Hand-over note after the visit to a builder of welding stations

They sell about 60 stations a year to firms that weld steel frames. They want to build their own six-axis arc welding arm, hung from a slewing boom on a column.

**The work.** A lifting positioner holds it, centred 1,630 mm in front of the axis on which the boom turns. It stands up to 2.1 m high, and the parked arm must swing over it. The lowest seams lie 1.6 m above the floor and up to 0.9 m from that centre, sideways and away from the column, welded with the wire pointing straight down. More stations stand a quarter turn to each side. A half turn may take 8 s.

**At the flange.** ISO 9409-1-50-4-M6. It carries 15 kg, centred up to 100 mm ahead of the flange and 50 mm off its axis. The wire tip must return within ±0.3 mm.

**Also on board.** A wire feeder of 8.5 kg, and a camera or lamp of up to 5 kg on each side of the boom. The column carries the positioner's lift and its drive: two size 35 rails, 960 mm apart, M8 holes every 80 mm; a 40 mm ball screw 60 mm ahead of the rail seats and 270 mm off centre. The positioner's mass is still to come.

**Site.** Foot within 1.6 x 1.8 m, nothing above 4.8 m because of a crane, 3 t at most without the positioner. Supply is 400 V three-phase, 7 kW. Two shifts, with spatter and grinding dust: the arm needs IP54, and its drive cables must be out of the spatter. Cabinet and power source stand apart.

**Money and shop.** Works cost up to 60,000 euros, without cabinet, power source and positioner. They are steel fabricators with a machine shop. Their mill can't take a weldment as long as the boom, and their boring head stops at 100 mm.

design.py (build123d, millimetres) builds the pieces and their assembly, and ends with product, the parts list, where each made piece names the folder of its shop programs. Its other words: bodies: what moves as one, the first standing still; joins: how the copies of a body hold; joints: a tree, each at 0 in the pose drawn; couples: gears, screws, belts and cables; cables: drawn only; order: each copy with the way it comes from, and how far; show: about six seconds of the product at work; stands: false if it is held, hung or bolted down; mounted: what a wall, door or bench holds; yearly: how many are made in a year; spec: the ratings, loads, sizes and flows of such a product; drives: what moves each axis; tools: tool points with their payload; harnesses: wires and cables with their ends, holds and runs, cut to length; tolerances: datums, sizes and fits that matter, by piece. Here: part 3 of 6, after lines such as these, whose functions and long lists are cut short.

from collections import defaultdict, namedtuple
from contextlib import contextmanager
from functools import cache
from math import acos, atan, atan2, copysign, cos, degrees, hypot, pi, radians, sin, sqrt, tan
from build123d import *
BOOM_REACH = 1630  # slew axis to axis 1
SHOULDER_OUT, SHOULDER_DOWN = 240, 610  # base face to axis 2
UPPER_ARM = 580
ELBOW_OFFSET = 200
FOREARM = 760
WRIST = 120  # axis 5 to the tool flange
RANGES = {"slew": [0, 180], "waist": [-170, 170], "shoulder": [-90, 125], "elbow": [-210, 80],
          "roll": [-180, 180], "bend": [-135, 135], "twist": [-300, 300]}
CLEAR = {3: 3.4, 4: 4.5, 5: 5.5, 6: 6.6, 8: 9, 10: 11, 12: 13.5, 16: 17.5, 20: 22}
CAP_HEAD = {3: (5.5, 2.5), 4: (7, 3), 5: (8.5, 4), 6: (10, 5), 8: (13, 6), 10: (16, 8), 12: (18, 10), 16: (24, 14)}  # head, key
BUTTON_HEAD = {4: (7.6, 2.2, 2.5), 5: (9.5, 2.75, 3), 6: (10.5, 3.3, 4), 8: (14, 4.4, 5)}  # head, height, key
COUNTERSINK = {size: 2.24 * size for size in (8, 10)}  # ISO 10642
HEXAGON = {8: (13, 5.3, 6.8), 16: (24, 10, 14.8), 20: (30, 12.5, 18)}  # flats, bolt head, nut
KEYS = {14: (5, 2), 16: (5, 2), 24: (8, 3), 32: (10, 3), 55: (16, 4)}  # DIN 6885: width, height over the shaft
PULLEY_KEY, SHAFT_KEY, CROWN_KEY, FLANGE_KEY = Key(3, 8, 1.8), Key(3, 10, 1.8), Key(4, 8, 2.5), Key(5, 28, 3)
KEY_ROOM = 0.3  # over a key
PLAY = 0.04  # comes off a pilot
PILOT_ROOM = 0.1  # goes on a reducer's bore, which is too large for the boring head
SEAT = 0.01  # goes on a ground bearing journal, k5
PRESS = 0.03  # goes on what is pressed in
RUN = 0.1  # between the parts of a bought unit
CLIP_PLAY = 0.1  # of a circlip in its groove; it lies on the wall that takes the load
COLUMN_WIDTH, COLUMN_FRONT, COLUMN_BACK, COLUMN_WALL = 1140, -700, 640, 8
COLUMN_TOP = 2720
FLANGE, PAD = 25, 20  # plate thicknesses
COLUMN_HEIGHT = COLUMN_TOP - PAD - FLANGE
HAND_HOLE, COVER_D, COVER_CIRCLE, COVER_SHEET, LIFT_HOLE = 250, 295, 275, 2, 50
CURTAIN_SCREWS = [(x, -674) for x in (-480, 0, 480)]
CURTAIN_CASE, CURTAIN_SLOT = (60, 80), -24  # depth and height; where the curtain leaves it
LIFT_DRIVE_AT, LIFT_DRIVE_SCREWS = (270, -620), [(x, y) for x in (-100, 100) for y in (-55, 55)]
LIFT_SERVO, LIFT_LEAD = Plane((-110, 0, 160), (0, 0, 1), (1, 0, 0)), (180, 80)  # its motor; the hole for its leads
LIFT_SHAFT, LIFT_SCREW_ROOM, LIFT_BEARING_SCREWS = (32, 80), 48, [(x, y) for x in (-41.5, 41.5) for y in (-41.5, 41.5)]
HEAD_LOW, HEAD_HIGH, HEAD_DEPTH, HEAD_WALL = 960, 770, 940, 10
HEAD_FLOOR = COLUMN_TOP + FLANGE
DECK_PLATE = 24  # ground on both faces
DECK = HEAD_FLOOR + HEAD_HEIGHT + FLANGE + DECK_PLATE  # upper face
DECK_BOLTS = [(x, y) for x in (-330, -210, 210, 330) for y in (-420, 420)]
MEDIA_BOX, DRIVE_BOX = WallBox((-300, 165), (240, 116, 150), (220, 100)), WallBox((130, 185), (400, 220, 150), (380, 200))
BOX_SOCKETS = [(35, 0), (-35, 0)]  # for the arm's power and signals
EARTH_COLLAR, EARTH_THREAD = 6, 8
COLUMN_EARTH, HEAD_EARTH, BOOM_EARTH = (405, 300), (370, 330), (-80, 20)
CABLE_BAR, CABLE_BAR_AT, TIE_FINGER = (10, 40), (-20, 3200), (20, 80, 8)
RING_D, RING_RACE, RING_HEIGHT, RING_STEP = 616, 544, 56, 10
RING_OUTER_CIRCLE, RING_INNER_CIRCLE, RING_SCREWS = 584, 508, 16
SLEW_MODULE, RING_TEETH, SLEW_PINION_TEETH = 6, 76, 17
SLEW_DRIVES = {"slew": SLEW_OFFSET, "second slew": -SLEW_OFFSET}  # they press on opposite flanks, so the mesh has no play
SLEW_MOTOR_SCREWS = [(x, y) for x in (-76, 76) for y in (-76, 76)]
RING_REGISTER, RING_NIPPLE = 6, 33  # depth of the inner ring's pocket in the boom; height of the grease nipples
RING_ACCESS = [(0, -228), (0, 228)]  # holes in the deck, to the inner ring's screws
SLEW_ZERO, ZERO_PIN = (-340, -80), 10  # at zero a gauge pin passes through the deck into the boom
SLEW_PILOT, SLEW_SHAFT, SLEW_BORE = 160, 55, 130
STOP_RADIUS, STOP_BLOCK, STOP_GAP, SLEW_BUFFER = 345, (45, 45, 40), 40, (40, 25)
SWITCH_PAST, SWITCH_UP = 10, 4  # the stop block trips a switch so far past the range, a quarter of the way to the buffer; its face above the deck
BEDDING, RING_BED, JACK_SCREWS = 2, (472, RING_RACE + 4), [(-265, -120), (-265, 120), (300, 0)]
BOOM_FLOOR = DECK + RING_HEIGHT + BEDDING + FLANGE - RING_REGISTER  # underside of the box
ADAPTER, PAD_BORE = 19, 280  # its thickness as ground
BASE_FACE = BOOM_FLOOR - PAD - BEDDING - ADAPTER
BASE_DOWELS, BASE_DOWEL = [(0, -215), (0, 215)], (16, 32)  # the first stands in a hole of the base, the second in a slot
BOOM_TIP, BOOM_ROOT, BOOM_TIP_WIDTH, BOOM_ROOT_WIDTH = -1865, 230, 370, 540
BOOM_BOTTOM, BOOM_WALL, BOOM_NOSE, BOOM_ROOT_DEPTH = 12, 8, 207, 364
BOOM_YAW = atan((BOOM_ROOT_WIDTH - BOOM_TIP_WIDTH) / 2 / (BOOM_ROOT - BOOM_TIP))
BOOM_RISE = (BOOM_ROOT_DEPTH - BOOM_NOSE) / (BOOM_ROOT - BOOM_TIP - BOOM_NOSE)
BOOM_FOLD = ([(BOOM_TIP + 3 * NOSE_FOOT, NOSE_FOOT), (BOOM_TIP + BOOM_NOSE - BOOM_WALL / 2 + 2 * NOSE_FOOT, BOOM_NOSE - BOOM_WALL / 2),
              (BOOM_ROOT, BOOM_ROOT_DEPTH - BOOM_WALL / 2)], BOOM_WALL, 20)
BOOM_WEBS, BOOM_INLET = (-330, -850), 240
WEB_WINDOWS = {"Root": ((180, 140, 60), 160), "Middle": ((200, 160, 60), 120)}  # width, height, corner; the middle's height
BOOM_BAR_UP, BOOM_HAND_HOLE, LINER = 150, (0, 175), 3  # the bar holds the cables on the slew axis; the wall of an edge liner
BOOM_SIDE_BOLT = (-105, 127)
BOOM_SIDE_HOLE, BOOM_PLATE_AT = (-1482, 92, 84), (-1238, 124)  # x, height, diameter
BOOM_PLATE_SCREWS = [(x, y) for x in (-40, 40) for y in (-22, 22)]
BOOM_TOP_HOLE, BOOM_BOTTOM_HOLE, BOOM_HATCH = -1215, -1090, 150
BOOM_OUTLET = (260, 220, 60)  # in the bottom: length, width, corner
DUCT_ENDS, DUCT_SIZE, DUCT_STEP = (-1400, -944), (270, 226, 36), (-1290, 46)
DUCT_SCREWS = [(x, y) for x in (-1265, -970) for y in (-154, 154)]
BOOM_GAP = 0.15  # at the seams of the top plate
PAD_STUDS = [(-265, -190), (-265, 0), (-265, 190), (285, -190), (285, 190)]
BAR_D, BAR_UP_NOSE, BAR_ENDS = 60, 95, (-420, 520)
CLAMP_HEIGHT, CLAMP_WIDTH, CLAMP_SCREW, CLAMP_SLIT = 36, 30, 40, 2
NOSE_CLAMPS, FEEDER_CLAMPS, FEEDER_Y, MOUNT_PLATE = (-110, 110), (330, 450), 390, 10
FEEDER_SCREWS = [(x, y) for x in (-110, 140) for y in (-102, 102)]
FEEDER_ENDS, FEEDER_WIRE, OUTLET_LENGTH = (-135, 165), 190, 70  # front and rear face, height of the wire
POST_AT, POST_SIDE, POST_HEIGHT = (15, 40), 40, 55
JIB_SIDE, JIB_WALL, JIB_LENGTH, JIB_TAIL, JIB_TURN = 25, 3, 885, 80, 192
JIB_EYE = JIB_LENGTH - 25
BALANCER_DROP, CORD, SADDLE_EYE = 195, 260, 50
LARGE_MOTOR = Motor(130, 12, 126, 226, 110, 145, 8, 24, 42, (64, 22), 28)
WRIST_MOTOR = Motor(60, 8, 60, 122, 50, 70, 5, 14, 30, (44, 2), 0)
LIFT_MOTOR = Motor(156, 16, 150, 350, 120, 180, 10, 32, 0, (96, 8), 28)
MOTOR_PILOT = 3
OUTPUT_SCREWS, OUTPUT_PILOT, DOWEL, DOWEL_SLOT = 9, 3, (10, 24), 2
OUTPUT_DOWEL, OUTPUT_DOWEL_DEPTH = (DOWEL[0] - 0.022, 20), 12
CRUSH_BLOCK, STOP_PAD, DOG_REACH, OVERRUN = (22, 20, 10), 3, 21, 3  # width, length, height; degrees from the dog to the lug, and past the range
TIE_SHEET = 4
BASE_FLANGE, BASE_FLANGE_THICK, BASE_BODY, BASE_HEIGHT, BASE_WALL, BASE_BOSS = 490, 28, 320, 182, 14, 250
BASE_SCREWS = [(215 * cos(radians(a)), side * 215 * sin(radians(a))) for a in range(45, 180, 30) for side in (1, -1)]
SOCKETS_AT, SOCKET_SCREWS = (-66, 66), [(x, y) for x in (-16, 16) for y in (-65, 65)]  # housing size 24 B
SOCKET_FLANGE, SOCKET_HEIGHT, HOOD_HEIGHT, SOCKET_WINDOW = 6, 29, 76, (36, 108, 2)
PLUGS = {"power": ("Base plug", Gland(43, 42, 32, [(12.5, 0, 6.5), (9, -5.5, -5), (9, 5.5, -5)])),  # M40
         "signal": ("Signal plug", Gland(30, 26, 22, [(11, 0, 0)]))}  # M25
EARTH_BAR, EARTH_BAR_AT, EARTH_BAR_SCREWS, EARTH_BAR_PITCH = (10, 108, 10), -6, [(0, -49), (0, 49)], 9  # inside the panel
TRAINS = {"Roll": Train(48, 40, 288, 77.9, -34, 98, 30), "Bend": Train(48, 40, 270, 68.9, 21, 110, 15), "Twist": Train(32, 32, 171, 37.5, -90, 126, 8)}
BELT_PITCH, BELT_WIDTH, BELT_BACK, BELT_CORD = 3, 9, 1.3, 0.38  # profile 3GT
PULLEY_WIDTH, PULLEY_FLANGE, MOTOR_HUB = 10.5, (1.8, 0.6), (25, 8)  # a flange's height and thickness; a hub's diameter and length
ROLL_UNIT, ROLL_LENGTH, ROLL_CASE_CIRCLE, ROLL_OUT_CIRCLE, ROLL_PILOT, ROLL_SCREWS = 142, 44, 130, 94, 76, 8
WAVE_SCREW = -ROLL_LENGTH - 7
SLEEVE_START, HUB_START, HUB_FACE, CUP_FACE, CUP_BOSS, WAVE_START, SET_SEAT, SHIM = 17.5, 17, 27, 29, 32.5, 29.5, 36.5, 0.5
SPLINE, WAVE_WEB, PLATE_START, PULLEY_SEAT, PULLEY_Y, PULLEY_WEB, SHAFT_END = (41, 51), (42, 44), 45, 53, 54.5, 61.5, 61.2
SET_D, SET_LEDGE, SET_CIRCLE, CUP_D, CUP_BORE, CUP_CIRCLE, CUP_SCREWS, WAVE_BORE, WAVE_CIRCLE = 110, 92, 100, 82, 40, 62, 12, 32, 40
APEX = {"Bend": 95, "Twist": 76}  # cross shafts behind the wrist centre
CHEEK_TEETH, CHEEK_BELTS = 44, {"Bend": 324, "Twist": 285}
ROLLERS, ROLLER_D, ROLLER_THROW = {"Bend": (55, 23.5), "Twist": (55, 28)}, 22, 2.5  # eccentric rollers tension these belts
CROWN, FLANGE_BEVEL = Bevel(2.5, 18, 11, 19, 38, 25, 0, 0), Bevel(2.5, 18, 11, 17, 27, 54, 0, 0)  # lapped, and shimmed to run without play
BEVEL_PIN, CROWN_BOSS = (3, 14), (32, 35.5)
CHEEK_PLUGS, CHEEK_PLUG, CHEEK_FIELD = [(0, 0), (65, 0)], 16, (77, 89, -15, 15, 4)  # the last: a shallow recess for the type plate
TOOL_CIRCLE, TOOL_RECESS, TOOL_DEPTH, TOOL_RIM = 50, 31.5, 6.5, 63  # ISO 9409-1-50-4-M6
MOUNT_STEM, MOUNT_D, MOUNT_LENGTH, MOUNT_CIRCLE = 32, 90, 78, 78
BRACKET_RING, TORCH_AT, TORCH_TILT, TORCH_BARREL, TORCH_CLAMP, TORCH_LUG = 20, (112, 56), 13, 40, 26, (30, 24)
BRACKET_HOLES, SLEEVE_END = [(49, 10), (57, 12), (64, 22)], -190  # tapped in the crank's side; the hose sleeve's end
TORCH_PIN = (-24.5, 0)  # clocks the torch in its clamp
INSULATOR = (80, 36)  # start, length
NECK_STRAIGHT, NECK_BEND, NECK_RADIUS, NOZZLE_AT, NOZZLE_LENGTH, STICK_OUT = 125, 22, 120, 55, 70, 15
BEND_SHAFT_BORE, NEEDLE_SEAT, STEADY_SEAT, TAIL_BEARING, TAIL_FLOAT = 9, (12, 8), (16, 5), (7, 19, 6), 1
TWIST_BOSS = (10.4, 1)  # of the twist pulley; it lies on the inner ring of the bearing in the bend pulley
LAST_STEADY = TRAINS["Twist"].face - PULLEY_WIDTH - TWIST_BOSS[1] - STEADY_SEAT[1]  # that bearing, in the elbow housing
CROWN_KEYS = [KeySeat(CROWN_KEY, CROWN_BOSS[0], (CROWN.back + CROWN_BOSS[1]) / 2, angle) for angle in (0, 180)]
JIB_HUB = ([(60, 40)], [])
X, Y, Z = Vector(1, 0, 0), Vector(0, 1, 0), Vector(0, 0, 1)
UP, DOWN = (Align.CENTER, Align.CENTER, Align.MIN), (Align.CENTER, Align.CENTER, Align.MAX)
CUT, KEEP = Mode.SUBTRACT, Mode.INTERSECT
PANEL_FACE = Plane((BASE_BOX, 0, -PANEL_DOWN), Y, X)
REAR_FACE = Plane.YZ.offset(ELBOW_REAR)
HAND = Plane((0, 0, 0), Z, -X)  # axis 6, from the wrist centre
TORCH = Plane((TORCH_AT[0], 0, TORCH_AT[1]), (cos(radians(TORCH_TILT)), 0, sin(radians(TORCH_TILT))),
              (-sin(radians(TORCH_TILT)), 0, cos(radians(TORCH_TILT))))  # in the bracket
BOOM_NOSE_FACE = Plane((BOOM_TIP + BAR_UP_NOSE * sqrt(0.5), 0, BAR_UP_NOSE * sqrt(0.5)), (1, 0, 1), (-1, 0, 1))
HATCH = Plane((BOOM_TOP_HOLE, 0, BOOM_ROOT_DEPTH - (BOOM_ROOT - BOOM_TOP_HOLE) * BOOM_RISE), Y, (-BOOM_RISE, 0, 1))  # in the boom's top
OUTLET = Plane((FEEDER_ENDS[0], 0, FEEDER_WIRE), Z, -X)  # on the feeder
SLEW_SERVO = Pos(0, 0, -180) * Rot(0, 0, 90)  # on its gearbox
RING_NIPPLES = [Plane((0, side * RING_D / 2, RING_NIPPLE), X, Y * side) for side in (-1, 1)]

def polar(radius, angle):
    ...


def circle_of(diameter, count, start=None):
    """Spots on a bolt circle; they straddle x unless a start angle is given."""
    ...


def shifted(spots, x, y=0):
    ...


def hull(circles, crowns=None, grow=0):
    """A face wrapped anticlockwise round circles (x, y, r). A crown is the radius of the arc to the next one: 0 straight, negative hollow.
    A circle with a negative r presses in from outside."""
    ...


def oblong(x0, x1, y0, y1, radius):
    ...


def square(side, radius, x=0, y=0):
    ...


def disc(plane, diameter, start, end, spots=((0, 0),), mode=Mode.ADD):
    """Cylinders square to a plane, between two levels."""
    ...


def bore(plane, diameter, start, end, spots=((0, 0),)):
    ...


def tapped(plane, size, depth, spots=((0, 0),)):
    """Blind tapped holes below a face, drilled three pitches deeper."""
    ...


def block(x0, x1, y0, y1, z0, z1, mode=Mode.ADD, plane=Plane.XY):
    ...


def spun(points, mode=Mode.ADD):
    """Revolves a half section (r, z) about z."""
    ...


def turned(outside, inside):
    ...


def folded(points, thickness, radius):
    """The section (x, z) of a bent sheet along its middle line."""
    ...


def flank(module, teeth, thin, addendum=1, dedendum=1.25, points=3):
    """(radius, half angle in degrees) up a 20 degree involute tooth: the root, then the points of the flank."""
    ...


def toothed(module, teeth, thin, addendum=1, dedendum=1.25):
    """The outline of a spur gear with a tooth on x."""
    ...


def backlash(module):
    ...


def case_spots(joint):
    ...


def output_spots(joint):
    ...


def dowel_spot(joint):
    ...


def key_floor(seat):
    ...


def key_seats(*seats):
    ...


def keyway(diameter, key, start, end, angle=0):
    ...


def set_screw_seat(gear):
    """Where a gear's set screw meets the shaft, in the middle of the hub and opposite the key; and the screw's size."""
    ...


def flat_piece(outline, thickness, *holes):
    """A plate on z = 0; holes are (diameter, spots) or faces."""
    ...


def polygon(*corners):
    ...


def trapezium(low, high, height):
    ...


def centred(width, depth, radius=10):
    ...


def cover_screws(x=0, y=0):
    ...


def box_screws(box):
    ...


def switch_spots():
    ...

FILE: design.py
def ring_dowels():
    """Four pins centre the slewing ring."""
    return circle_of(RING_D + DOWEL[0] + PLAY, 4)


def slew_motor_screws():
    return [spot for x in SLEW_DRIVES.values() for spot in shifted(SLEW_MOTOR_SCREWS, x)]


def deck_blank(thickness, pilot, *holes):
    return flat_piece(centred(HEAD_HIGH, HEAD_DEPTH, 2), thickness, (CLEAR[16], DECK_BOLTS), (SLEW_BORE, [(0, 0)]), (BOOM_SIDE_HOLE[2], RING_ACCESS),
                      (pilot, [(x, 0) for x in SLEW_DRIVES.values()]), (CLEAR[12], circle_of(RING_OUTER_CIRCLE, RING_SCREWS)),
                      (12, slew_motor_screws() + switch_spots()), *holes)


def make_deck():
    return deck_blank(DECK_PLATE, SLEW_PILOT + PILOT_ROOM, (DOWEL[0], ring_dowels()), (ZERO_PIN, [SLEW_ZERO]))


def make_stop_block():
    with BuildPart() as stop:
        Box(*STOP_BLOCK, align=DOWN)
        tapped(Plane.XY, 10, 20)
    return stop.part


def make_cable_bar(length=HEAD_DEPTH - 2 * HEAD_WALL):
    with BuildPart() as bar:
        Box(*CABLE_BAR, length)
    return bar.part


def tee(width, length, head, depth):
    side = [(0, width / 2), (length - depth, width / 2), (length - depth, head / 2), (length, head / 2)]
    return polygon(*((x, -y) for x, y in side), *reversed(side))


def make_tie_finger():
    width, length, thickness = TIE_FINGER
    return flat_piece(tee(width, length, 2 * width, 15), thickness)


# ---------------------------------------------------------------- boom, from its underside on the slew axis
def boom_half(x):
    return BOOM_TIP_WIDTH / 2 + (x - BOOM_TIP) * tan(BOOM_YAW)


def boom_depth(x):
    return BOOM_ROOT_DEPTH - (BOOM_ROOT - x) * BOOM_RISE


def boom_plan(grow, past=0):
    ends = (BOOM_TIP - past, BOOM_ROOT + past)
    return polygon(*((x, side * (boom_half(x) + grow)) for side in (-1, 1) for x in ends[::-side]))


def along_side(x):
    return (x - BOOM_TIP) / cos(BOOM_YAW)


def make_boom_bottom():
    return flat_piece(boom_plan(8, 8), BOOM_BOTTOM, (BOOM_INLET, [(0, 0)]), Pos(BOOM_BOTTOM_HOLE, 0) * centred(*BOOM_OUTLET), (6, DUCT_SCREWS))


def make_cable_duct():
    """A folded trough, open toward the arm's base; its far end is folded up and welded at the corners."""
    (front, rear), (width, depth, flange), (pad, drop), sheet = DUCT_ENDS, DUCT_SIZE, DUCT_STEP, COVER_SHEET
    side, low, top = (width - sheet) / 2, sheet / 2 - depth, -sheet / 2
    section = folded([(-side - flange, top), (-side, top), (-side, low), (side, low), (side, top), (side + flange, top)], sheet, sheet)
    with BuildPart() as duct:
        extrude(Pos((front + rear) / 2, 0) * Rot(0, 0, 90) * section, (rear - front) / 2, both=True)
        block(rear - sheet, rear, sheet / 4 - side, side - sheet / 4, low + sheet / 4, top)
        block(front - 1, pad, -width, width, -drop, 1, CUT)
        bore(Plane.XY, CLEAR[6], -sheet, 0, DUCT_SCREWS)
    return duct.part


def make_boom_side():
    x, z, diameter = BOOM_SIDE_HOLE
    outline = polygon((0, 0), (along_side(BOOM_ROOT), 0), (along_side(BOOM_ROOT), BOOM_ROOT_DEPTH), (BOOM_NOSE - 4, BOOM_NOSE), (0, 4))
    return flat_piece(outline, BOOM_WALL, (diameter, [(along_side(x), z)]), (8, [(along_side(BOOM_SIDE_BOLT[0]), BOOM_SIDE_BOLT[1])]),
                      (8, shifted(BOOM_PLATE_SCREWS, along_side(BOOM_PLATE_AT[0]), BOOM_PLATE_AT[1])))


def clamp_screws(rows):
    return [(side * CLAMP_SCREW, y) for y in rows for side in (-1, 1)]


def make_boom_top():
    with BuildPart() as top:
        extrude(folded(*BOOM_FOLD), BOOM_ROOT_WIDTH, both=True)
        extrude(boom_plan(-BOOM_WALL - BOOM_GAP, 20), 2 * BOOM_ROOT_DEPTH, both=True, mode=KEEP)
        bore(BOOM_NOSE_FACE, 8, -2 * BOOM_WALL, 1, clamp_screws(NOSE_CLAMPS))
        bore(HATCH, BOOM_HATCH, -20, 20)
    return top.part


def boom_inside(x):
    return 2 * (boom_half(x) - BOOM_WALL) - 0.2


def web_window(name):
    size, height = WEB_WINDOWS[name]
    return Pos(0, height) * centred(*size)


def boom_web(x, *holes):
    width = boom_inside(x)
    return flat_piece(trapezium(width, width, boom_depth(x) - BOOM_WALL - 0.3), BOOM_WALL, *holes)


def make_boom_end():
    return boom_web(BOOM_ROOT - BOOM_WALL, (HAND_HOLE, [BOOM_HAND_HOLE]), (6, cover_screws(*BOOM_HAND_HOLE)))


def make_boom_root_web():
    return boom_web(BOOM_WEBS[0], web_window("Root"))


def make_boom_middle_web():
    return boom_web(BOOM_WEBS[1], web_window("Middle"), (6, [BOOM_EARTH]))


def make_boom_cable_bar():
    return make_cable_bar(boom_inside(-CABLE_BAR[0] / 2))


def foot_blank():
    return flat_piece(hull([(0, 0, 285), (-680, 230, 10), (-680, -230, 10)]), FLANGE, (BOOM_INLET + 20, [(0, 0)]))


def make_boom_foot():
    with BuildPart() as foot:
        add(foot_blank())
        bore(Plane.XY, RING_BED[1], 0, RING_REGISTER)
        bore(Plane.XY, 12, 0, FLANGE, circle_of(RING_INNER_CIRCLE, RING_SCREWS))
        bore(Plane.XY, ZERO_PIN, 0, FLANGE, [SLEW_ZERO])
    return foot.part


def pad_outline():
    with BuildSketch() as outline:
        add(oblong(-295, 325, -230, 230, 4))
        Circle(BASE_FLANGE / 2 + 3)
        fillet(outline.vertices().filter_by(lambda v: abs(v.X) < 150), 100)
    return outline.face()


def make_boom_pad():
    return flat_piece(pad_outline(), PAD, (20, PAD_STUDS), (PAD_BORE, [(0, 0)]))


def make_ring_bedding():
    with BuildPart() as bedding:
        add(make_ring(*RING_BED, RING_REGISTER))
        bore(Plane.XY, RING_RACE, 0, RING_REGISTER - BEDDING)
        bore(Plane.XY, CLEAR[12], 0, RING_REGISTER, circle_of(RING_INNER_CIRCLE, RING_SCREWS))
    return bedding.part


def make_pad_bedding():
    return flat_piece(pad_outline(), BEDDING, (CLEAR[20], PAD_STUDS), (CLEAR[12], JACK_SCREWS), (PAD_BORE, [(0, 0)]))


def make_adapter_plate():
    return flat_piece(pad_outline(), ADAPTER, (CLEAR[20], PAD_STUDS), (16, BASE_SCREWS), (12, JACK_SCREWS), (BASE_DOWEL[0], BASE_DOWELS))


# ---------------------------------------------------------------- feeder mount and jib
def star_section():
    with BuildSketch() as section:
        Circle(BAR_D / 2)
        Circle(5, mode=CUT)
        with PolarLocations(20, 6, 30):
            RectangleRounded(11, 12, 3, mode=CUT)
        with PolarLocations(28, 6, 30):
            Rectangle(10, 8, mode=CUT)
    return section.face()


def make_star_bar():
    with BuildPart() as bar:
        extrude(star_section(), BAR_ENDS[1] - BAR_ENDS[0])
    return bar.part


def clamp_outline():
    return centred(2 * CLAMP_SCREW + 24, 2 * CLAMP_HEIGHT, 3)


def make_bar_clamp():
    with BuildPart() as clamp:
        extrude(clamp_outline(), CLAMP_WIDTH / 2, both=True)
        bore(Plane.XY, BAR_D, -CLAMP_WIDTH, CLAMP_WIDTH)
        block(0, 2 * CLAMP_SCREW, -CLAMP_SLIT / 2, CLAMP_SLIT / 2, -CLAMP_WIDTH, CLAMP_WIDTH, CUT)
        bore(Plane.XZ, CLEAR[8], -CLAMP_HEIGHT, CLAMP_HEIGHT, clamp_screws([0]))
    return clamp.part


def make_feeder_plate():
    return flat_piece(oblong(*FEEDER_ENDS, -118, 118, 8), MOUNT_PLATE, (8, clamp_screws([y - FEEDER_Y for y in FEEDER_CLAMPS]) + FEEDER_SCREWS))


def make_post_foot():
    return flat_piece(centred(110, 250, 6), MOUNT_PLATE, (CLEAR[8], clamp_screws(NOSE_CLAMPS)), (12, [POST_AT]))


def make_jib_post():
    with BuildPart() as post:
        with BuildSketch(Plane.XY.offset(POST_HEIGHT)):
            RectangleRounded(POST_SIDE, POST_SIDE, 2 * JIB_WALL)
            RectangleRounded(POST_SIDE - 2 * JIB_WALL, POST_SIDE - 2 * JIB_WALL, JIB_WALL, mode=CUT)
        extrude(amount=-POST_HEIGHT - POST_SIDE)
        split(bisect_by=Plane((0, 0, 0), Y, (-1, 0, 1)))
    return post.part


def make_jib_hub():
    with BuildPart() as hub:
        turned(*JIB_HUB)
        tapped(Plane.XY.offset(40), 12, 24)
    return hub.part


def make_jib():
    with BuildPart() as jib:
        with BuildSketch(Plane.YZ.offset(-JIB_TAIL)):
            RectangleRounded(JIB_SIDE, JIB_SIDE, 1.5 * JIB_WALL)
            RectangleRounded(JIB_SIDE - 2 * JIB_WALL, JIB_SIDE - 2 * JIB_WALL, 0.5 * JIB_WALL, mode=CUT)
        extrude(amount=JIB_TAIL + JIB_LENGTH)
        bore(Plane.XY, 13, -JIB_SIDE, JIB_SIDE)
        bore(Plane.XY, CLEAR[8], -JIB_SIDE, JIB_SIDE, [(JIB_EYE, 0)])
    return jib.part


def make_boom_side_plate():
    return flat_piece(centred(110, 72, 4), 8, (CLEAR[8], BOOM_PLATE_SCREWS))


# ---------------------------------------------------------------- standard parts
def socket_in(level, flats, depth):
    extrude(Plane.XY.offset(level) * polygon(*circle_of(flats / cos(radians(30)), 6, 0)), -depth, mode=CUT)


def make_cap_screw(size, length):
    head, key = CAP_HEAD[size]
    with BuildPart() as screw:
        spun([(0, -length), (size / 2, -length), (size / 2, 0), (head / 2, 0), (head / 2, 0.9 * size), (head / 2 - 0.1 * size, size), (0, size)])
        socket_in(size, key, 0.55 * size)
    return screw.part


def make_button_screw(size, length):
    head, height, key = BUTTON_HEAD[size]
    with BuildPart() as screw:
        spun([(0, -length), (size / 2, -length), (size / 2, 0), (head / 2, 0), (0.46 * head, 0.45 * height), (0.62 * key, height), (0, height)])
        socket_in(height, key, 0.6 * height)
    return screw.part


def make_countersunk_screw(size, length):
    head = COUNTERSINK[size] / 2
    with BuildPart() as screw:
        spun([(0, -length), (size / 2, -length), (size / 2, size / 2 - head), (head, 0), (0, 0)])
        socket_in(0, 0.62 * size, 0.4 * size)
    return screw.part


def make_set_screw(size, length):
    with BuildPart() as screw:
        disc(Plane.XY, size, -length, 0)
        socket_in(0, size / 2, 0.4 * length)
    return screw.part


def make_bolt(size, length):
    with BuildPart() as bolt:
        with BuildSketch():
            RegularPolygon(HEXAGON[size][0] / 2, 6, major_radius=False)
        extrude(amount=HEXAGON[size][1])
        disc(Plane.XY, size, -length, 0)
    return bolt.part


def make_nut(size):
    with BuildPart() as nut:
        with BuildSketch():
            RegularPolygon(HEXAGON[size][0] / 2, 6, major_radius=False)
            Circle(size / 2, mode=CUT)
        extrude(amount=HEXAGON[size][2])
    return nut.part


def make_pin(diameter, length):
    with BuildPart() as pin:
        disc(Plane.XY, diameter, 0, length)
        chamfer(pin.edges().filter_by(GeomType.CIRCLE), 0.5)
    return pin.part


def make_ring(inside, outside, end, start=0):
    """A bearing's ring, a seal, a washer or a spacer."""
    with BuildPart() as ring:
        disc(Plane.XY, outside, start, end)
        bore(Plane.XY, inside, start, end)
    return ring.part


def make_circlip(groove):
    with BuildPart() as clip:
        add(make_ring(groove[0] - 5, groove[0], groove[2] - CLIP_PLAY))
        block(0, groove[0], -3, 3, 0, 2, CUT)
    return clip.part


def make_key(key):
    with BuildPart() as feather:
        with BuildSketch():
            SlotOverall(key.length - 2 * SEAT, key.width - 2 * SEAT)
        extrude(amount=key.width)
    return feather.part


def make_cheek_plug():
    shank = CHEEK_PLUG / 2 + PRESS
    with BuildPart() as plug:
        spun([(0, -2.4), (shank, -2.4), (shank, 0), (11, 0), (10.5, 1.5), (7, 1.5), (6.5, 0.5), (0, 0.5)])
    return plug.part


def make_grease_nipple():
    with BuildPart() as nipple:
        spun([(0, -6), (4, -6), (4, 0.5), (2.4, 4), (2.4, 7), (3.25, 8.5), (2, 11), (0, 11)])
        extrude(Plane.XY.offset(0.5) * polygon(*circle_of(10.4, 6)), 4)
    return nipple.part


def make_grommet(hole, length, wall=LINER, lip=2.5):
    """A rubber liner, 0.4 a side larger than its hole: a diameter, or length, width and corner."""
    def outline(grow):
        if isinstance(hole, tuple):
            return centred(hole[0] + 2 * grow, hole[1] + 2 * grow, hole[2] + grow)
        return Face(Wire.make_circle(hole / 2 + grow))

    with BuildPart() as grommet:
        extrude(outline(0.4), -length)
        extrude(outline(lip), 2)
        extrude(outline(-wall), length, both=True, mode=CUT)
    return grommet.part


def make_earth_stud():
    with BuildPart() as stud:
        disc(Plane.XY, 6, -EARTH_THREAD, EARTH_COLLAR + 10)
        extrude(polygon(*circle_of(15, 6)), EARTH_COLLAR)
    return stud.part


def make_cap(hole):
    with BuildPart() as cap:
        spun([(0, 0), (hole / 2 - 2, 0), (hole / 2 - 2, -8), (hole / 2 - 0.3, -8), (hole / 2 + 0.4, -6), (hole / 2 + 0.4, 0),
              (hole / 2 + 4, 0), (hole / 2 + 3, 2), (0, 2)])
    return cap.part


def make_buffer(diameter, height, stud):
    with BuildPart() as buffer:
        disc(Plane.XY, diameter, 0, height)
        fillet(buffer.edges().sort_by(Axis.Z)[-1], 2)
        disc(Plane.XY, stud, -2 * stud + 2, 0)
    return buffer.part


def make_stop_pad():
    width, length, height = CRUSH_BLOCK
    with BuildPart() as pad:
        block(-width / 2, width / 2 - 1, length, length + STOP_PAD, (1 - height) / 2, (height - 1) / 2)
    return pad.part


# ---------------------------------------------------------------- bought drives
def motor_sockets(motor):
    """The mouths of the power and encoder sockets, which face the flange."""
    return [Rot(0, 0, side * motor.splay) * Pos(motor.body / 2 + motor.socket / 2 + 2, side * (motor.socket / 2 + 6), motor.cap[1] + 44 - motor.length)
            for side in (1, -1)]


def wrist_sockets():
    """The mouths of a wrist motor's power and encoder sockets, which face the rear."""
    return [(WRIST_MOTOR.body / 2 + 10, side * 10, -50) for side in (1, -1)]


def make_motor(motor):
    """A servo motor's case: flange face on z = 0, body below."""
    rear = motor.cap[1] - motor.length
    with BuildPart() as case:
        with BuildSketch(Plane.XY.offset(-motor.thick)):
            RectangleRounded(motor.body, motor.body, 4)
            Rectangle(motor.circle + 4, motor.circle + 4, 45, mode=KEEP)
        extrude(amount=rear + motor.thick)
        for level in (rear + 30, rear + 62):  # seams of the encoder cap and the brake
            with BuildSketch(Plane.XY.offset(level)):
                Rectangle(2 * motor.body, 2 * motor.body)
                Rectangle(motor.body - 2, motor.body - 2, mode=CUT)
            extrude(amount=1.5, mode=CUT)
        extrude(square(motor.flange, motor.screw + 4), -motor.thick)
        disc(Plane.XY, motor.cap[0], -motor.length, rear)
        fillet(case.edges().sort_by(Axis.Z)[0], min(motor.cap[1] / 2, 5))
        disc(Plane.XY, motor.pilot - PLAY, 0, MOTOR_PILOT)
        chamfer(case.edges().sort_by(Axis.Z)[-1], 0.5)
        bore(Plane.XY, CLEAR[motor.screw], -motor.thick, 0, circle_of(motor.circle, 4))
        bore(Plane.XY, motor.shaft + RUN, -40, MOTOR_PILOT)
        if motor.socket:
            for mouth in motor_sockets(motor):
                disc(Plane(mouth), motor.socket - 2, -38, 0)
                disc(Plane(mouth * Plane.YZ.location), motor.socket - 4, -motor.socket / 2 - 3.5, 0, [(0, -25)])
        else:
            for x, y, z in wrist_sockets():
                block(x - 12, x + 8, y - 8, y + 8, z, z + 20)
        with BuildSketch(Plane.XY.offset(-motor.thick)):  # channels for the screws
            with PolarLocations(motor.circle / 2 + 20, 4, 45):
                SlotCenterToCenter(40, 2.2 * motor.screw + 2)
        extrude(amount=rear + motor.thick, mode=CUT)
    return case.part


def make_rotor(shaft, length):
    """A motor's shaft with its key."""
    width, height = KEYS[shaft]
    with BuildPart() as rotor:
        disc(Plane.XY, shaft, RUN - 40, length)
        block(0, shaft / 2 + height, -width / 2 + 0.01, width / 2 - 0.01, 0.3 * length, length - 2)
    return rotor.part


def make_slew_gear_motor():
    with BuildPart() as unit:
        extrude(square(180, 18), -18)
        disc(Plane.XY, SLEW_PILOT, 0, 15)
        disc(Plane.XY, 170, -150, 0)
        extrude(Plane.XY.offset(-150) * square(140, 12), -30)
        add(SLEW_SERVO * make_motor(LARGE_MOTOR))
        disc(Plane.XY, 30, -230, -170)
        bore(Plane.XY, CLEAR[12], -18, 0, SLEW_MOTOR_SCREWS)
        bore(Plane.XY, SLEW_SHAFT + RUN, -40, 15)
    return unit.part


def make_slewing_ring_outer():
    with BuildPart() as ring:
        turned([(RING_D, RING_HEIGHT - RING_STEP)], [(RING_RACE + RUN, RING_HEIGHT - RING_STEP)])
        bore(Plane.XY, 12, 0, 24, circle_of(RING_OUTER_CIRCLE, RING_SCREWS))
        for port in RING_NIPPLES:
            bore(port, 8, -10, 0)
    return ring.part


def make_slewing_ring_gear():
    with BuildPart() as ring:
        disc(Plane.XY, RING_RACE, RING_STEP, RING_HEIGHT)
        extrude(toothed(SLEW_MODULE, RING_TEETH, -backlash(SLEW_MODULE), 1.25, 0.8), RING_HEIGHT, mode=CUT)
        bore(Plane.XY, CLEAR[12], 0, RING_HEIGHT, circle_of(RING_INNER_CIRCLE, RING_SCREWS))
        bore(Plane.XY, 20, 0, RING_STEP + 13, circle_of(RING_INNER_CIRCLE, RING_SCREWS))
    return ring.part


def make_reducer_case(joint):
    with BuildPart() as case:
        disc(Plane.XY, joint.case - PLAY, 4, joint.length)
        disc(Plane.XY, joint.flange - RUN, joint.front, joint.seat)
        bore(Plane.XY, joint.carrier - PLAY + RUN, 0, joint.length - 4 + RUN)
        bore(Plane.XY, joint.hub + RUN, 0, joint.length)
        bore(Plane.XY, CLEAR[joint.case_screw], 0, joint.length, case_spots(joint))
    return case.part


def make_reducer_output(joint):
    with BuildPart() as carrier:
        turned([(joint.carrier - PLAY, joint.length - 4)], [(joint.tube[0] + 4, 40 - RUN), (joint.hub + 8 + RUN, joint.length - 4)])
        bore(Plane.XY, joint.out_screw, 0, 26, output_spots(joint))
        bore(Plane.XY, DOWEL[0], 0, OUTPUT_DOWEL_DEPTH, [dowel_spot(joint)])
    return carrier.part


def make_reducer_input(joint):
    with BuildPart() as hub:
        disc(Plane.XY, joint.hub + 8, 40, joint.length - 4)
        disc(Plane.XY, joint.hub, 40, joint.gear)
        disc(Plane.XY, joint.hub_pilot - PLAY, 40, joint.gear + 6)
        bore(Plane.XY, joint.tube[0] + 4, 0, joint.floor)
        bore(Plane.XY, joint.hub_screw, joint.gear - 14, joint.gear, circle_of(joint.hub_circle, 4))
    return hub.part


def make_roll_reducer_case():
    with BuildPart() as case:
        disc(Plane.XY, ROLL_UNIT - PLAY, -ROLL_LENGTH, 0)
        bore(Plane.XY, 116 + RUN, -ROLL_LENGTH, 0)
        bore(Plane.XY, CLEAR[5], -ROLL_LENGTH, 0, circle_of(ROLL_CASE_CIRCLE, ROLL_SCREWS, 0))
    return case.part


def make_roll_reducer_output():
    with BuildPart() as output:
        disc(Plane.XY, 116, -ROLL_LENGTH, 0)
        disc(Plane.XY, ROLL_PILOT - PLAY, 0, 4)
        bore(Plane.XY, 36, -4, 4)
        bore(Plane.XY, 48 + RUN, -ROLL_LENGTH, RUN - 4)
        bore(Plane.XY, CLEAR[6], -ROLL_LENGTH, 0, circle_of(ROLL_OUT_CIRCLE, ROLL_SCREWS))
    return output.part


def make_roll_wave_generator():
    with BuildPart() as hub:
        disc(Plane.XY, 48, -ROLL_LENGTH, -4)
        disc(Plane.XY, 40, -ROLL_LENGTH - 14, -4)
        bore(Plane.XY, 26, -10, 0)
        bore(Plane.XY, 30, -ROLL_LENGTH - 14, -10)
        keyway(30, SHAFT_KEY, -ROLL_LENGTH - 14, -ROLL_LENGTH)
        bore(Plane.YZ, 4, -30, 0, [(0, WAVE_SCREW)])
    return hub.part


def make_circular_spline():
    with BuildPart() as spline:
        disc(Plane.XY, SET_D - SEAT, *SPLINE)
        chamfer(spline.edges().filter_by(GeomType.CIRCLE), 0.5)
        bore(Plane.XY, CUP_D + RUN, *SPLINE)
        bore(Plane.XY, CLEAR[4], *SPLINE, circle_of(SET_CIRCLE, 12))
    return spline.part


def make_flexspline():
    with BuildPart() as cup:
        disc(Plane.XY, CUP_D, CUP_FACE + 1, SPLINE[1])
        bore(Plane.XY, CUP_D - 2, CUP_FACE + 2, SPLINE[1])
        disc(Plane.XY, CUP_CIRCLE + 7.5, CUP_FACE, CUP_BOSS)
        bore(Plane.XY, CUP_BORE, CUP_FACE, CUP_BOSS)
        bore(Plane.XY, CLEAR[4], CUP_FACE, CUP_BOSS, circle_of(CUP_CIRCLE, CUP_SCREWS))
    return cup.part


def make_wave_generator():
    with BuildPart() as generator:
        disc(Plane.XY, CUP_D - 2 - RUN, WAVE_WEB[0], SPLINE[1])
        bore(Plane.XY, WAVE_CIRCLE + 12, WAVE_WEB[1], SPLINE[1])
        bore(Plane.XY, WAVE_BORE, *WAVE_WEB)
        bore(Plane.XY, CLEAR[4], *WAVE_WEB, circle_of(WAVE_CIRCLE, 4))
    return generator.part


def pulley_radius(teeth):
    return teeth * BELT_PITCH / (2 * pi) - BELT_CORD


def pulley_rim(teeth, outer_flange=False):
    """Each pulley has one flange; the two of a belt have them on opposite sides."""
    radius, (height, thick) = pulley_radius(teeth), PULLEY_FLANGE
    with BuildPart() as rim:
        with BuildSketch():
            Circle(radius)
            with PolarLocations(radius - 0.3, teeth):
                Circle(0.85, mode=CUT)
        extrude(amount=PULLEY_WIDTH)
        disc(Plane.XY.offset(outer_flange * (PULLEY_WIDTH - thick)), 2 * (radius + height), 0, thick)
    return rim.part


def make_cheek_pulley(outer_flange):
    with BuildPart() as pulley:
        add(pulley_rim(CHEEK_TEETH, outer_flange))
        disc(Plane.XY, 14.5, PULLEY_SEAT - PULLEY_Y, 0)
        bore(Plane.XY, 10, -PULLEY_WIDTH, PULLEY_WIDTH)
        bore(Plane.XY, 18, PULLEY_WEB - PULLEY_Y, PULLEY_WIDTH)
        keyway(10, PULLEY_KEY, -PULLEY_WIDTH, PULLEY_WIDTH)
    return pulley.part


def make_shaft_pulley(train):
    with BuildPart() as pulley:
        add(pulley_rim(train.teeth))
        if train is TRAINS["Twist"]:
            disc(Plane.XY, TWIST_BOSS[0], -TWIST_BOSS[1], 0)
        if train is TRAINS["Bend"]:
            floor = LAST_STEADY - train.face + PULLEY_WIDTH
            disc(Plane.XY, MOTOR_HUB[0], 0, floor + STEADY_SEAT[1])
            bore(Plane.XY, STEADY_SEAT[0] - SEAT, floor, floor + STEADY_SEAT[1])
        bore(Plane.XY, train.shaft, -PULLEY_WIDTH, PULLEY_WIDTH)
        keyway(train.shaft, SHAFT_KEY, -PULLEY_WIDTH, 2 * PULLEY_WIDTH)
        bore(Plane.YZ, 4, -30, 0, [(0, PULLEY_WIDTH / 2)])
    return pulley.part

def make_motor_pulley(train):
    hub, shaft, (width, height) = MOTOR_HUB[1], WRIST_MOTOR.shaft, KEYS[WRIST_MOTOR.shaft]
    with BuildPart() as pulley:
        add(Pos(0, 0, hub) * pulley_rim(train.driver))
        disc(Plane.XY, MOTOR_HUB[0], 0, hub + PULLEY_WIDTH)
        bore(Plane.XY, shaft, 0, hub + PULLEY_WIDTH)
        block(0, shaft / 2 + height + KEY_ROOM, -width / 2, width / 2, 0, hub + PULLEY_WIDTH, CUT)
        bore(Plane.YZ, 4, -30, 0, [(0, PULLEY_WIDTH / 2)])
    return pulley.part


def make_belt(wheels):
    """Round circles (x, y, r); its teeth are left off"""
    with BuildPart() as belt:
        with BuildSketch(Plane.XY.offset((PULLEY_WIDTH - BELT_WIDTH) / 2)):
            add(hull(wheels, grow=BELT_BACK))
            add(hull(wheels), mode=CUT)
        extrude(amount=BELT_WIDTH)
    return belt.part


def make_motor_belt(train):
    return make_belt([(0, 0, pulley_radius(train.teeth)), (train.centres, 0, pulley_radius(train.driver))])


def make_cheek_belt(name):
    radius = pulley_radius(CHEEK_TEETH)
    return make_belt([(0, 0, radius), (APEX[name], 0, radius), (*ROLLERS[name], -ROLLER_D / 2 - BELT_BACK)])


def make_tension_roller():
    """Its screw is the origin. Roller, bearing and eccentric are drawn as one"""
    with BuildPart() as roller:
        disc(Plane.XY, ROLLER_D, 1, PULLEY_WIDTH, [(-ROLLER_THROW, 0)])
        disc(Plane.XY, 11, 0, 1)
        bore(Plane.XY, CLEAR[5], 0, PULLEY_WIDTH)
        bore(Plane.XY, 10, 7, PULLEY_WIDTH)
        bore(Plane.XY, 2.5, 7, PULLEY_WIDTH, [(-8, 0)])  # for the pin that turns it
    return roller.part


def bevel_root(gear):
    """The foot of a tooth at the heel, and the share of that size that is left at the toe."""
    pitch = gear.module * gear.teeth / 2
    return Vector(pitch, 0, pitch) - Vector(1, 0, -1).normalized() * 1.25 * gear.module, 1 - gear.face / (pitch * sqrt(2))


def mitre_gear(gear):
    """A straight bevel gear of 45 degrees with its apex at the origin and its hub toward +z."""
    (root, shrink), out, virtual = bevel_root(gear), Vector(1, 0, -1).normalized(), gear.teeth * sqrt(2)
    pitch = root + out * 1.25 * gear.module
    side = flank(gear.module, virtual, gear.thin, 0.95, 1.5, 8)
    side = side if side[1][0] > side[0][0] else side[1:]
    tooth = [pitch + out * (r * cos(radians(a)) - gear.module * virtual / 2) + Y * way * r * sin(radians(a))
             for way in (-1, 1) for r, a in side[::-way]]
    back = [(root.X, root.Z + 0.8), (gear.hub / 2, root.Z + 0.8), (gear.hub / 2, gear.back)] if gear.back > root.Z + 1 else [(root.X, gear.back)]
    with BuildPart() as wheel:
        spun([(0, root.Z * shrink), (root.X * shrink, root.Z * shrink), (root.X, root.Z), *back, (0, gear.back)])
        with PolarLocations(0, gear.teeth):
            add(Solid.make_loft([Wire.make_polygon([p * size for p in tooth]) for size in (shrink + 0.01, 0.99)], ruled=True))
        bore(Plane.XY, gear.bore, 0, gear.back)
    return wheel.part


def make_pinned_bevel(gear):
    with BuildPart() as wheel:
        add(mitre_gear(gear))
        bore(Plane.YZ, BEVEL_PIN[0], -gear.hub / 2, gear.hub / 2, [(0, gear.pin)])
    return wheel.part


def make_keyed_bevel(gear, key):
    with BuildPart() as wheel:
        add(mitre_gear(gear))
        keyway(gear.bore, key, 0, gear.back)
        if gear.pin:
            bore(Plane.YZ, 4, -gear.hub / 2, 0, [(0, gear.pin)])
    return wheel.part


def make_crown_bevel():
    diameter, end = CROWN_BOSS
    with BuildPart() as wheel:
        add(mitre_gear(CROWN))
        disc(Plane.XY, diameter + PRESS, CROWN.back, end)
        bore(Plane.XY, CROWN.bore, 0, end)
        bore(Plane.XY, 22 - SEAT, WAVE_START, end)
        key_seats(*CROWN_KEYS)
    return wheel.part


def make_lift_drive():
    """The gear motor beside the head. It lifts the workpiece positioner, which is a machine of its own."""
    with BuildPart() as drive:
        extrude(centred(236, 146, 12), 16)
        disc(Plane.XY, 136, 0, 86)
        extrude(Plane.XY.offset(84) * centred(150, 150, 12), 150)
        disc(Plane.XY, 110, 230, 242)
        disc(Plane.YZ, 124, -110, 84, [(0, 160)])
        add(LIFT_SERVO.location * make_motor(LIFT_MOTOR))
        disc(LIFT_SERVO, 40, -50, 5)
        bore(Plane.XY, CLEAR[12], 0, 16, LIFT_DRIVE_SCREWS)
        (shaft, depth), (width, height) = LIFT_SHAFT, KEYS[LIFT_SHAFT[0]]
        bore(Plane.XY, shaft, 0, depth)
        block(0, shaft / 2 + height + KEY_ROOM, -width / 2, width / 2, 0, depth, CUT)
    return drive.part


def make_curtain_case():
    half, (depth, height) = COLUMN_WIDTH / 2 - COLUMN_WALL - 12, CURTAIN_CASE
    with BuildPart() as case:
        extrude(Plane.YZ * oblong(-depth / 2, depth / 2, -height, 0, 2), half, both=True)
        bore(Plane.YZ, depth - 6, 4 - half, half - 4, [(0, -43)])
        block(4 - half, half - 4, CURTAIN_SLOT - 2, CURTAIN_SLOT + 2, -height, -43, CUT)
        disc(Plane.XY, 16, -12, 0, [(x, 0) for x, y in CURTAIN_SCREWS])
        bore(Plane.XY, 8, -12, 0, [(x, 0) for x, y in CURTAIN_SCREWS])
    return case.part


def make_curtain():
    half = COLUMN_WIDTH / 2 - COLUMN_WALL - 16
    with BuildPart() as curtain:
        disc(Plane.YZ, 48, -half, half, [(-0.3, -43)])
        block(-half, half, CURTAIN_SLOT - 0.5, CURTAIN_SLOT + 0.5, -COLUMN_HEIGHT + 10, -43)
        block(-half, half, CURTAIN_SLOT - 6, CURTAIN_SLOT + 6, -COLUMN_HEIGHT, 30 - COLUMN_HEIGHT)
    return curtain.part


def make_curtain_wiper():
    half, (depth, height) = COLUMN_WIDTH / 2 - COLUMN_WALL - 12, CURTAIN_CASE
    with BuildPart() as wiper:
        block(-half, half, -depth / 2 - 3, -depth / 2, -height - 12, 12 - height)
    return wiper.part


def make_proximity_switch():
    with BuildPart() as switch:
        disc(Plane.XY, 12, -60, SWITCH_UP)
        extrude(Plane.XY.offset(-DECK_PLATE) * polygon(*circle_of(19.6, 6)), -4)
    return switch.part


def wall_box(box):
    width, height, depth = box.size
    with BuildPart() as case:
        extrude(centred(width, height), depth)
        fillet(case.faces().sort_by(Axis.Z)[-1].edges(), 4)
        extrude(centred(width, height + 46, 6), 4)
        bore(Plane.XY, CLEAR[6], 0, 4, box_screws(box))
    return case.part


def make_media_box():
    with BuildPart() as box:
        add(wall_box(MEDIA_BOX))
        disc(Plane.XY.offset(MEDIA_BOX.size[2]), 36, 0, 24, [(x, 0) for x in (-78, -26, 26, 78)])  # sockets for the power source
    return box.part


def make_connection_box():
    with BuildPart() as box:
        add(wall_box(DRIVE_BOX))
        for spot in BOX_SOCKETS:
            extrude(Pos(spot) * centred(*SOCKET_WINDOW), SOCKET_HEIGHT, dir=Z, mode=CUT)
            bore(Plane.XY, 4, 0, 8, shifted(SOCKET_SCREWS, *spot))
        for x in (-105, -35, 35, 105):  # sockets for the cabinet
            extrude(Pos(x, 0, DRIVE_BOX.size[2]) * centred(43, 118, 5), SOCKET_HEIGHT, dir=Z)
    return box.part


def make_earth_bar():
    with BuildPart() as bar:
        Box(*EARTH_BAR, align=UP)
        bore(Plane.XY, CLEAR[4], 0, EARTH_BAR[2], EARTH_BAR_SCREWS)
        disc(Plane.YZ, 6, 0, -8, [(EARTH_BAR_PITCH * (k - 4.5), EARTH_BAR[2] / 2) for k in range(10)])  # terminal screws
    return bar.part


def make_base_socket():
    with BuildPart() as socket:
        extrude(centred(45, 140, 4), SOCKET_FLANGE)
        extrude(centred(43, 118, 5), SOCKET_HEIGHT)
        block(-17, 17, -52, 52, -14, 0)
        disc(Plane.YZ, 9, -26, 26, [(y, 11) for y in (-34, 34)])
        with BuildSketch(Plane.XZ.offset(-44), Plane.XZ.offset(24)):  # locking clips
            Polygon((22.6, 6), (23.6, 6), (23.6, 40), (22.6, 40), (21.8, 35.05), (22.6, 35.05), align=None)
            mirror(about=Plane.YZ)
        extrude(amount=20, dir=-Y)
        bore(Plane.XY, CLEAR[4], 0, SOCKET_FLANGE, SOCKET_SCREWS)
    return socket.part


def make_plug(gland):
    with BuildPart() as hood:
        extrude(centred(43, 120, 8), HOOD_HEIGHT)
        fillet(hood.faces().sort_by(Axis.Z)[-1].edges(), 6)
        extrude(centred(45, 122, 8), 6)
        top = Plane.XY.offset(HOOD_HEIGHT)
        extrude(top * polygon(*circle_of(gland.flats / cos(radians(30)), 6)), gland.height - 8)
        disc(top, gland.cap, -8, gland.height)
        for diameter, *spot in gland.holes:
            bore(top, diameter, gland.height - 1, gland.height, [tuple(spot)])
    return hood.part


# ---------------------------------------------------------------- bought welding gear
def make_collision_mount():
    with BuildPart() as mount:
        spun([(0, -4), (TOOL_RECESS / 2 - PLAY / 2, -4), (TOOL_RECESS / 2 - PLAY / 2, 0), (TOOL_RIM / 2, 0), (TOOL_RIM / 2, 9), (18, 9),
              (18, MOUNT_STEM), (MOUNT_D / 2, MOUNT_STEM), (MOUNT_D / 2, MOUNT_LENGTH - 4), (MOUNT_D / 2 - 4, MOUNT_LENGTH), (0, MOUNT_LENGTH)])
        spun([(MOUNT_D / 2 - 1, 42), (MOUNT_D / 2 + 1, 41), (MOUNT_D / 2 + 1, 43)], CUT)  # the seam of its cap, and the cap's screws
        for angle in range(-15, 345, 60):
            face = Plane((*polar(MOUNT_D / 2, angle), 54), Z, polar(1, angle))
            bore(face, 8, -4, 0)
            disc(face, 7, -4, -1)
            bore(face, 3, -3, 0)
        bore(Plane.XY, CLEAR[6], 0, MOUNT_LENGTH, circle_of(TOOL_CIRCLE, 4))
        bore(Plane.XY, 11, 9, MOUNT_LENGTH, circle_of(TOOL_CIRCLE, 4))
        bore(Plane.XY, 6.05, 0, 8, [(TOOL_CIRCLE / 2, 0)])
        bore(Plane.XY, 5, MOUNT_STEM, MOUNT_STEM + 14, circle_of(MOUNT_CIRCLE, 4))
    return mount.part


def make_torch_body():
    with BuildPart() as body:
        disc(Plane.XY, TORCH_BARREL - PLAY, -TORCH_CLAMP / 2, TORCH_CLAMP / 2 - 1)
        disc(Plane.XY, 36, 0, 60)
        disc(Plane.XY, 48, -48, -TORCH_CLAMP / 2)
        disc(Plane.XY, 54, -21, -TORCH_CLAMP / 2)
        bore(Plane.XY, 18, 40, 60)
        block(-30, TORCH_PIN[0] + 2.5, -2 - SEAT, 2 + SEAT, -20, -TORCH_CLAMP / 2, CUT)
    return body.part


def make_torch_nut():
    with BuildPart() as nut:
        turned([(50, 66)], [(36, 50), (31, 66)])
        bore(Plane.XY, 8, 16, 66, circle_of(54, 8))
    return nut.part


def make_hose_sleeve():
    ribs = [(radius - 0.25 * k, level - 7 * k) for k in range(12) for radius, level in ((21, -102), (18, -103), (18, -105), (20.75, -106))]
    with BuildPart() as sleeve:
        spun([(0, -48), (22, -48), (22, -90), *ribs, (17, SLEEVE_END), (0, SLEEVE_END)])
    return sleeve.part


def nozzle_plane(run=0):
    """Square to the torch's end, so far past the bend of the neck."""
    bend = radians(NECK_BEND)
    start = (-NECK_RADIUS * (1 - cos(bend)), 0, NECK_STRAIGHT + NECK_RADIUS * sin(bend))
    return Plane(start, Y, (-sin(bend), 0, cos(bend))).offset(run)


def make_torch_neck():
    with BuildPart() as neck:
        with BuildLine() as way:
            straight = Line((0, 0, 60), (0, 0, NECK_STRAIGHT))
            TangentArc(straight @ 1, nozzle_plane().origin, tangent=Z)
            Line(nozzle_plane().origin, nozzle_plane(NOZZLE_AT + 14).origin)
        with BuildSketch(Plane.XY.offset(60)):
            Circle(10)
        sweep(path=way.line)
        disc(Plane.XY, 18, 42, 60)
        disc(Plane.XY, 30, 60, INSULATOR[0])
        bore(nozzle_plane(NOZZLE_AT + 14), 8, -10, 0)
    return neck.part


def make_gas_nozzle():
    with BuildPart() as nozzle:
        spun([(10, 0), (13, 0), (13, 45), (10, NOZZLE_LENGTH), (8.5, NOZZLE_LENGTH), (10, 45)])
    return nozzle.part


def make_contact_tip():
    with BuildPart() as tip:
        spun([(0, 6), (4, 6), (4, 14), (5, 14), (5, 60), (3, NOZZLE_LENGTH - 1), (0.6, NOZZLE_LENGTH - 1), (0.6, NOZZLE_LENGTH + STICK_OUT),
              (0, NOZZLE_LENGTH + STICK_OUT)])
    return tip.part


def make_wire_feeder():
    front, rear = FEEDER_ENDS
    with BuildPart() as feeder:
        with BuildSketch(Plane.XZ):
            Polygon((front, 0), (rear, 0), (rear, 235), (front + 60, 250), (front, 225), align=None)
        extrude(amount=88, both=True)
        fillet(feeder.edges().filter_by(lambda e: e.center().Z > 1), 6)
        extrude(oblong(front, rear, -114, 114, 6), 8)
        disc(Plane.XZ, 90, 0, 100, [(40, 150)])  # drive motor's cap
        disc(Plane.YZ, 26, front - 16, front, [(y, 90) for y in (-45, 0, 45)])  # water and control sockets
        disc(OUTLET, 33, 0, 16)  # Euro central connector, M33 x 2
        bore(Plane.XY, CLEAR[8], 0, 8, FEEDER_SCREWS)
    return feeder.part


def make_feeder_outlet():
    with BuildPart() as outlet:
        disc(OUTLET, 48, 0, 44)
        disc(OUTLET, 38, 0, OUTLET_LENGTH)
        bore(OUTLET, 33, 0, 18)
    return outlet.part


def make_balancer():
    """A spring balancer; its stem's shoulder is the origin."""
    with BuildPart() as balancer:
        extrude(Plane.XZ * hull([(0, -120, 46), (0, 16 - BALANCER_DROP, 16)]), 24, both=True)
        fillet(balancer.edges().filter_by(lambda e: abs(e.center().Y) > 20), 10)
        disc(Plane.XZ, 50, -29, 29, [(0, -120)])
        spun([(0, -84), (14, -84), (7, -54), (0, -54)])
        with Locations(Plane.XZ), Locations((0, -32)):
            Torus(22, 4)
        disc(Plane.XY, 18, -9, 0)
        disc(Plane.XY, 8, 0, JIB_SIDE + 10)
    return balancer.part


def make_hose_saddle():
    with BuildPart() as saddle:
        spun([(21, -45), (25, -45), (22, -15), (22, 15), (25, 45), (21, 45), (17, 15), (17, -15)])
        extrude(Plane.XZ * hull([(26, -12, 6), (44, 0, 8), (26, 12, 6)]), 4, both=True)
        bore(Plane.XZ, 6, -4, 4, [(43, 0)])
    return saddle.part


# ---------------------------------------------------------------- where each copy stands, in the order of assembly
PLACES, BODIES, JOINS, STEPS = defaultdict(list), defaultdict(list), [], [[]]
JOINTS, COUPLES, SCREWS, MOTORS, TIES, STUDS, SOCKETS, FINGER_TIES = [], [], {}, {}, {}, {}, {}, defaultdict(list)
FLIP = Rot(180, 0, 0)
STANDARDS = {"Cap screw": "ISO4762", "Button screw": "ISO7380", "Countersunk screw": "ISO10642", "Set screw": "ISO4026", "Bolt": "ISO4017"}

HEAD = Pos(0, 0, HEAD_FLOOR)
SLEW = Pos(0, 0, DECK)
BOOM = Pos(0, 0, BOOM_FLOOR + BOOM_BOTTOM)
BAR = BOOM * BOOM_NOSE_FACE.offset(CLAMP_HEIGHT).location
FEEDER = BAR * Pos(0, FEEDER_Y, CLAMP_HEIGHT + MOUNT_PLATE)
MEDIA, BOX = (HEAD * Plane((box.at[0], HEAD_DEPTH / 2, box.at[1]), -X, Y).location for box in (MEDIA_BOX, DRIVE_BOX))
COLUMN_STUD, BOOM_STUD = Pos(*COLUMN_EARTH, COLUMN_TOP), BOOM * Plane((BOOM_WEBS[1], *BOOM_EARTH), Z, -X).location
LIFT_INLET = HEAD * Pos(LIFT_LEAD[0], -HEAD_DEPTH / 2, LIFT_LEAD[1])
HEAD_STUD = HEAD * Plane((HEAD_EARTH[0], HEAD_DEPTH / 2 - HEAD_WALL, HEAD_EARTH[1]), X, -Y).location
LIFT = Pos(*LIFT_DRIVE_AT, COLUMN_TOP)
BASE = Pos(-BOOM_REACH, 0, BASE_FACE)
PANEL = BASE * PANEL_FACE.location
EARTHING = PANEL * Pos(EARTH_BAR_AT, 0) * FLIP
ARM = BASE * Pos(-SHOULDER_OUT, 0, -SHOULDER_DOWN)
ELBOW = ARM * Pos(0, 0, -UPPER_ARM)
REAR = ELBOW * REAR_FACE.location
CENTRE = ELBOW * Pos(-FOREARM, 0, -ELBOW_OFFSET)  # of the wrist
TOOL = CENTRE * HAND.offset(WRIST).location
BRACKET = TOOL * Pos(0, 0, MOUNT_STEM - BRACKET_RING)
GUN = BRACKET * TORCH.location
POST = Pos((BAR * Pos(*POST_AT, CLAMP_HEIGHT + MOUNT_PLATE)).position)
JIB = POST * Pos(0, 0, POST_HEIGHT + 40 + JIB_SIDE / 2) * Rot(0, 0, JIB_TURN)
BALANCER = JIB * Pos(JIB_EYE, 0, -JIB_SIDE / 2) * Rot(0, 0, -40)
SADDLE = Plane(BALANCER.position - Z * (BALANCER_DROP + CORD), (-3, 0, 4), (4, 0, 3)).location * Pos(-SADDLE_EYE, 0, 0)


def point(frame, x=0, y=0, z=0):
    return [round(v, 3) for v in (frame * Pos(x, y, z)).position]


def way(frame, x=0, y=0, z=1):
    return [round(v, 6) for v in ((frame * Pos(x, y, z)).position - frame.position).normalized()]


def at(frame, spots, level=0, turn=Location()):
    return [frame * Pos(x, y, level) * turn for x, y in spots]


def place(piece, body, where):
    PLACES[piece].append(where)
    BODIES[body].append(f"{piece}-{len(PLACES[piece])}")
    return BODIES[body][-1]


def step(copies, comes=None, travel=0, **words):
    STEPS[-1].append({"put": copies, **({"from": list(comes), "travel": travel} if comes else {}), **words})


def put(piece, body, where, comes=None, travel=80, joined=(), how="press", **words):
    """One copy in a step of its own."""
    copy = place(piece, body, where)
    step([copy], comes, travel, **words)
    JOINS.extend([copy, other, how] for other in joined)
    return copy


def weld(piece, body, where, comes, *others, travel=100):
    return put(piece, body, where, comes, travel, others, "weld")  # MAG fillet welds, throat 5


def screws(kind, size, length, body, places, singly=False, **path):
    """Like screws that go in from one side."""
    piece = f"{kind} M{size}x{length}"
    SCREWS[piece] = {"bought": f"{STANDARDS[kind]} M{size}x{length}"}
    for batch in [[where] for where in places] if singly else [places]:
        step([place(piece, body, where) for where in batch], None if path else way(batch[0]), length + (14 if singly else 4), **path)


def set_screw(body, tip, size=4):
    screws("Set screw", size, size, body, [tip * Pos(0, 0, size)])


def radial(frame, radius, level, out=X):
    return frame * Plane(out * radius + Z * level, Z, out).location


@contextmanager
def group(name, comes=None, travel=0):
    """What is built aside and then goes in as one."""
    STEPS.append([])
    yield
    steps = STEPS.pop()
    STEPS[-1].append({"group": name, "steps": steps})
    step([f"@{name}"], comes, travel)


def hinge(name, on, moves, frame):
    JOINTS.append({"name": name, "type": "hinge", "on": on, "moves": moves, "at": point(frame), "axis": way(frame),
                   **({"range": RANGES[name]} if name in RANGES else {})})


def couple(follows, drive, ratio, between, **words):
    COUPLES.append({"follows": follows, "drive": drive, "ratio": ratio, "between": between, **words})


def bearing(number, shaft_body, housing_body, where, comes, travel=60):
    rings = [place(f"Bearing {number} inner", shaft_body, where), place(f"Bearing {number} outer", housing_body, where)]
    step(rings, comes, travel)
    return rings


def seat(rings, shaft=None, housing=None, how="glue"):
    """The inner ring is pressed on the shaft, or floats; the outer one is bonded or pressed in the housing, or lies between shoulder and keeper."""
    JOINS.extend([ring, mate, join] for ring, mate, join in zip(rings, (shaft, housing), ("press", how)) if mate)


def fit_gear(piece, gear, body, where, comes, travel=70):
    copy = put(piece, body, where, comes, travel)
    tip, size = set_screw_seat(gear)
    set_screw(body, where * tip.location, size)
    return copy


def fit_key(body, shaft, key_seat, **path):
    key, where = key_seat.key, shaft * key_floor(key_seat).location
    put(f"Key {key.width}x{key.width}x{key.length}", body, where, None if path else way(where), 6, **path)


def fit_bevel_pin(body, frame, gear, *joined):
    put("Bevel pin", body, radial(frame, -BEVEL_PIN[1] / 2, gear.pin), way(frame, 1, 0, 0), 60, joined)


def fit_pulley(piece, body, frame, shaft, comes, travel):
    """Its key drives it; the set screw only keeps it in line."""
    copy = put(piece, body, frame, comes, travel)
    set_screw(body, radial(frame, shaft / 2, PULLEY_WIDTH / 2, -X))
    return copy


def fit_cheek_pulley(piece, body, frame):
    copy = put(piece, body, frame * Pos(0, 0, PULLEY_Y), way(frame), 20)
    put("Pulley washer", body, frame * Pos(0, 0, PULLEY_WEB), way(frame), 20)
    screws("Button screw", 4, 10, body, [frame * Pos(0, 0, PULLEY_WEB + 1.2)])
    return copy


def fit_motor(name, kind, body, frame, turn=0):
    MOTORS[name] = ([place(f"{kind} motor", body, frame), place(f"{kind} motor shaft", f"{name} rotor", frame * Rot(0, 0, turn))], frame)
    hinge(f"{name} rotor", body, f"{name} rotor", frame)
    return MOTORS[name][0]


def fit_cover(piece, body, frame, thickness, size, length, spots):
    put(piece, body, frame, way(frame), 20)
    screws("Button screw", size, length, body, at(frame, spots, thickness))


def fit_tie(name, body, frame, piece="Tie bracket", grip=35, across=False, **path):
    """A bracket, and the cable tie that holds the harness along its leg or across its head."""
    copy = put(piece, body, frame, None if path else way(frame), 60, **path)
    screws("Cap screw", 5, 12, body, [frame * Pos(0, 0, TIE_SHEET)])
    TIES[name] = {"tie": copy, "at": point(frame, -37.5, 15 * across, grip), "along": way(frame, 0, across, not across)}


def fit_earth(name, body, frame, travel=30, **path):
    STUDS[name] = put("Earth stud", body, frame, None if path else way(frame), travel, **path), frame


def fit_finger(name, body, frame, onto, *sides):
    """Sides: how far from the finger's middle each bundle is tied."""
    copy = weld("Tie finger", body, frame * Pos(0, 0, -TIE_FINGER[2] / 2), way(frame, 1, 0, 0), onto)
    FINGER_TIES[name] += [{"tie": copy, "at": point(frame, TIE_FINGER[1] / 2, 0, side), "along": way(frame, 1, 0, 0)} for side in sides]


def fit_nuts(size, body, places):
    step([place(f"Washer M{size}", body, where) for where in places], way(places[0]), 50)
    step([place(f"Nut M{size}", body, where * Pos(0, 0, 3)) for where in places], way(places[0]), 50)


def fit_sockets(name, body, frames):
    """One for power and one for signals."""
    for use, frame in zip(PLUGS, frames):
        SOCKETS[name, use] = [frame, put("Base socket", body, frame, way(frame), 30)]
        screws("Cap screw", 4, 10, body, at(frame, SOCKET_SCREWS, SOCKET_FLANGE))


def fit_plugs(name, body, path=None):
    for use, (piece, gland) in PLUGS.items():
        frame, socket = SOCKETS[name, use]
        SOCKETS[name, use].append(put(piece, body, frame * Pos(0, 0, SOCKET_HEIGHT), None if path else way(frame), 30, [socket], "snap",
                                      **({"path": path} if path else {})))
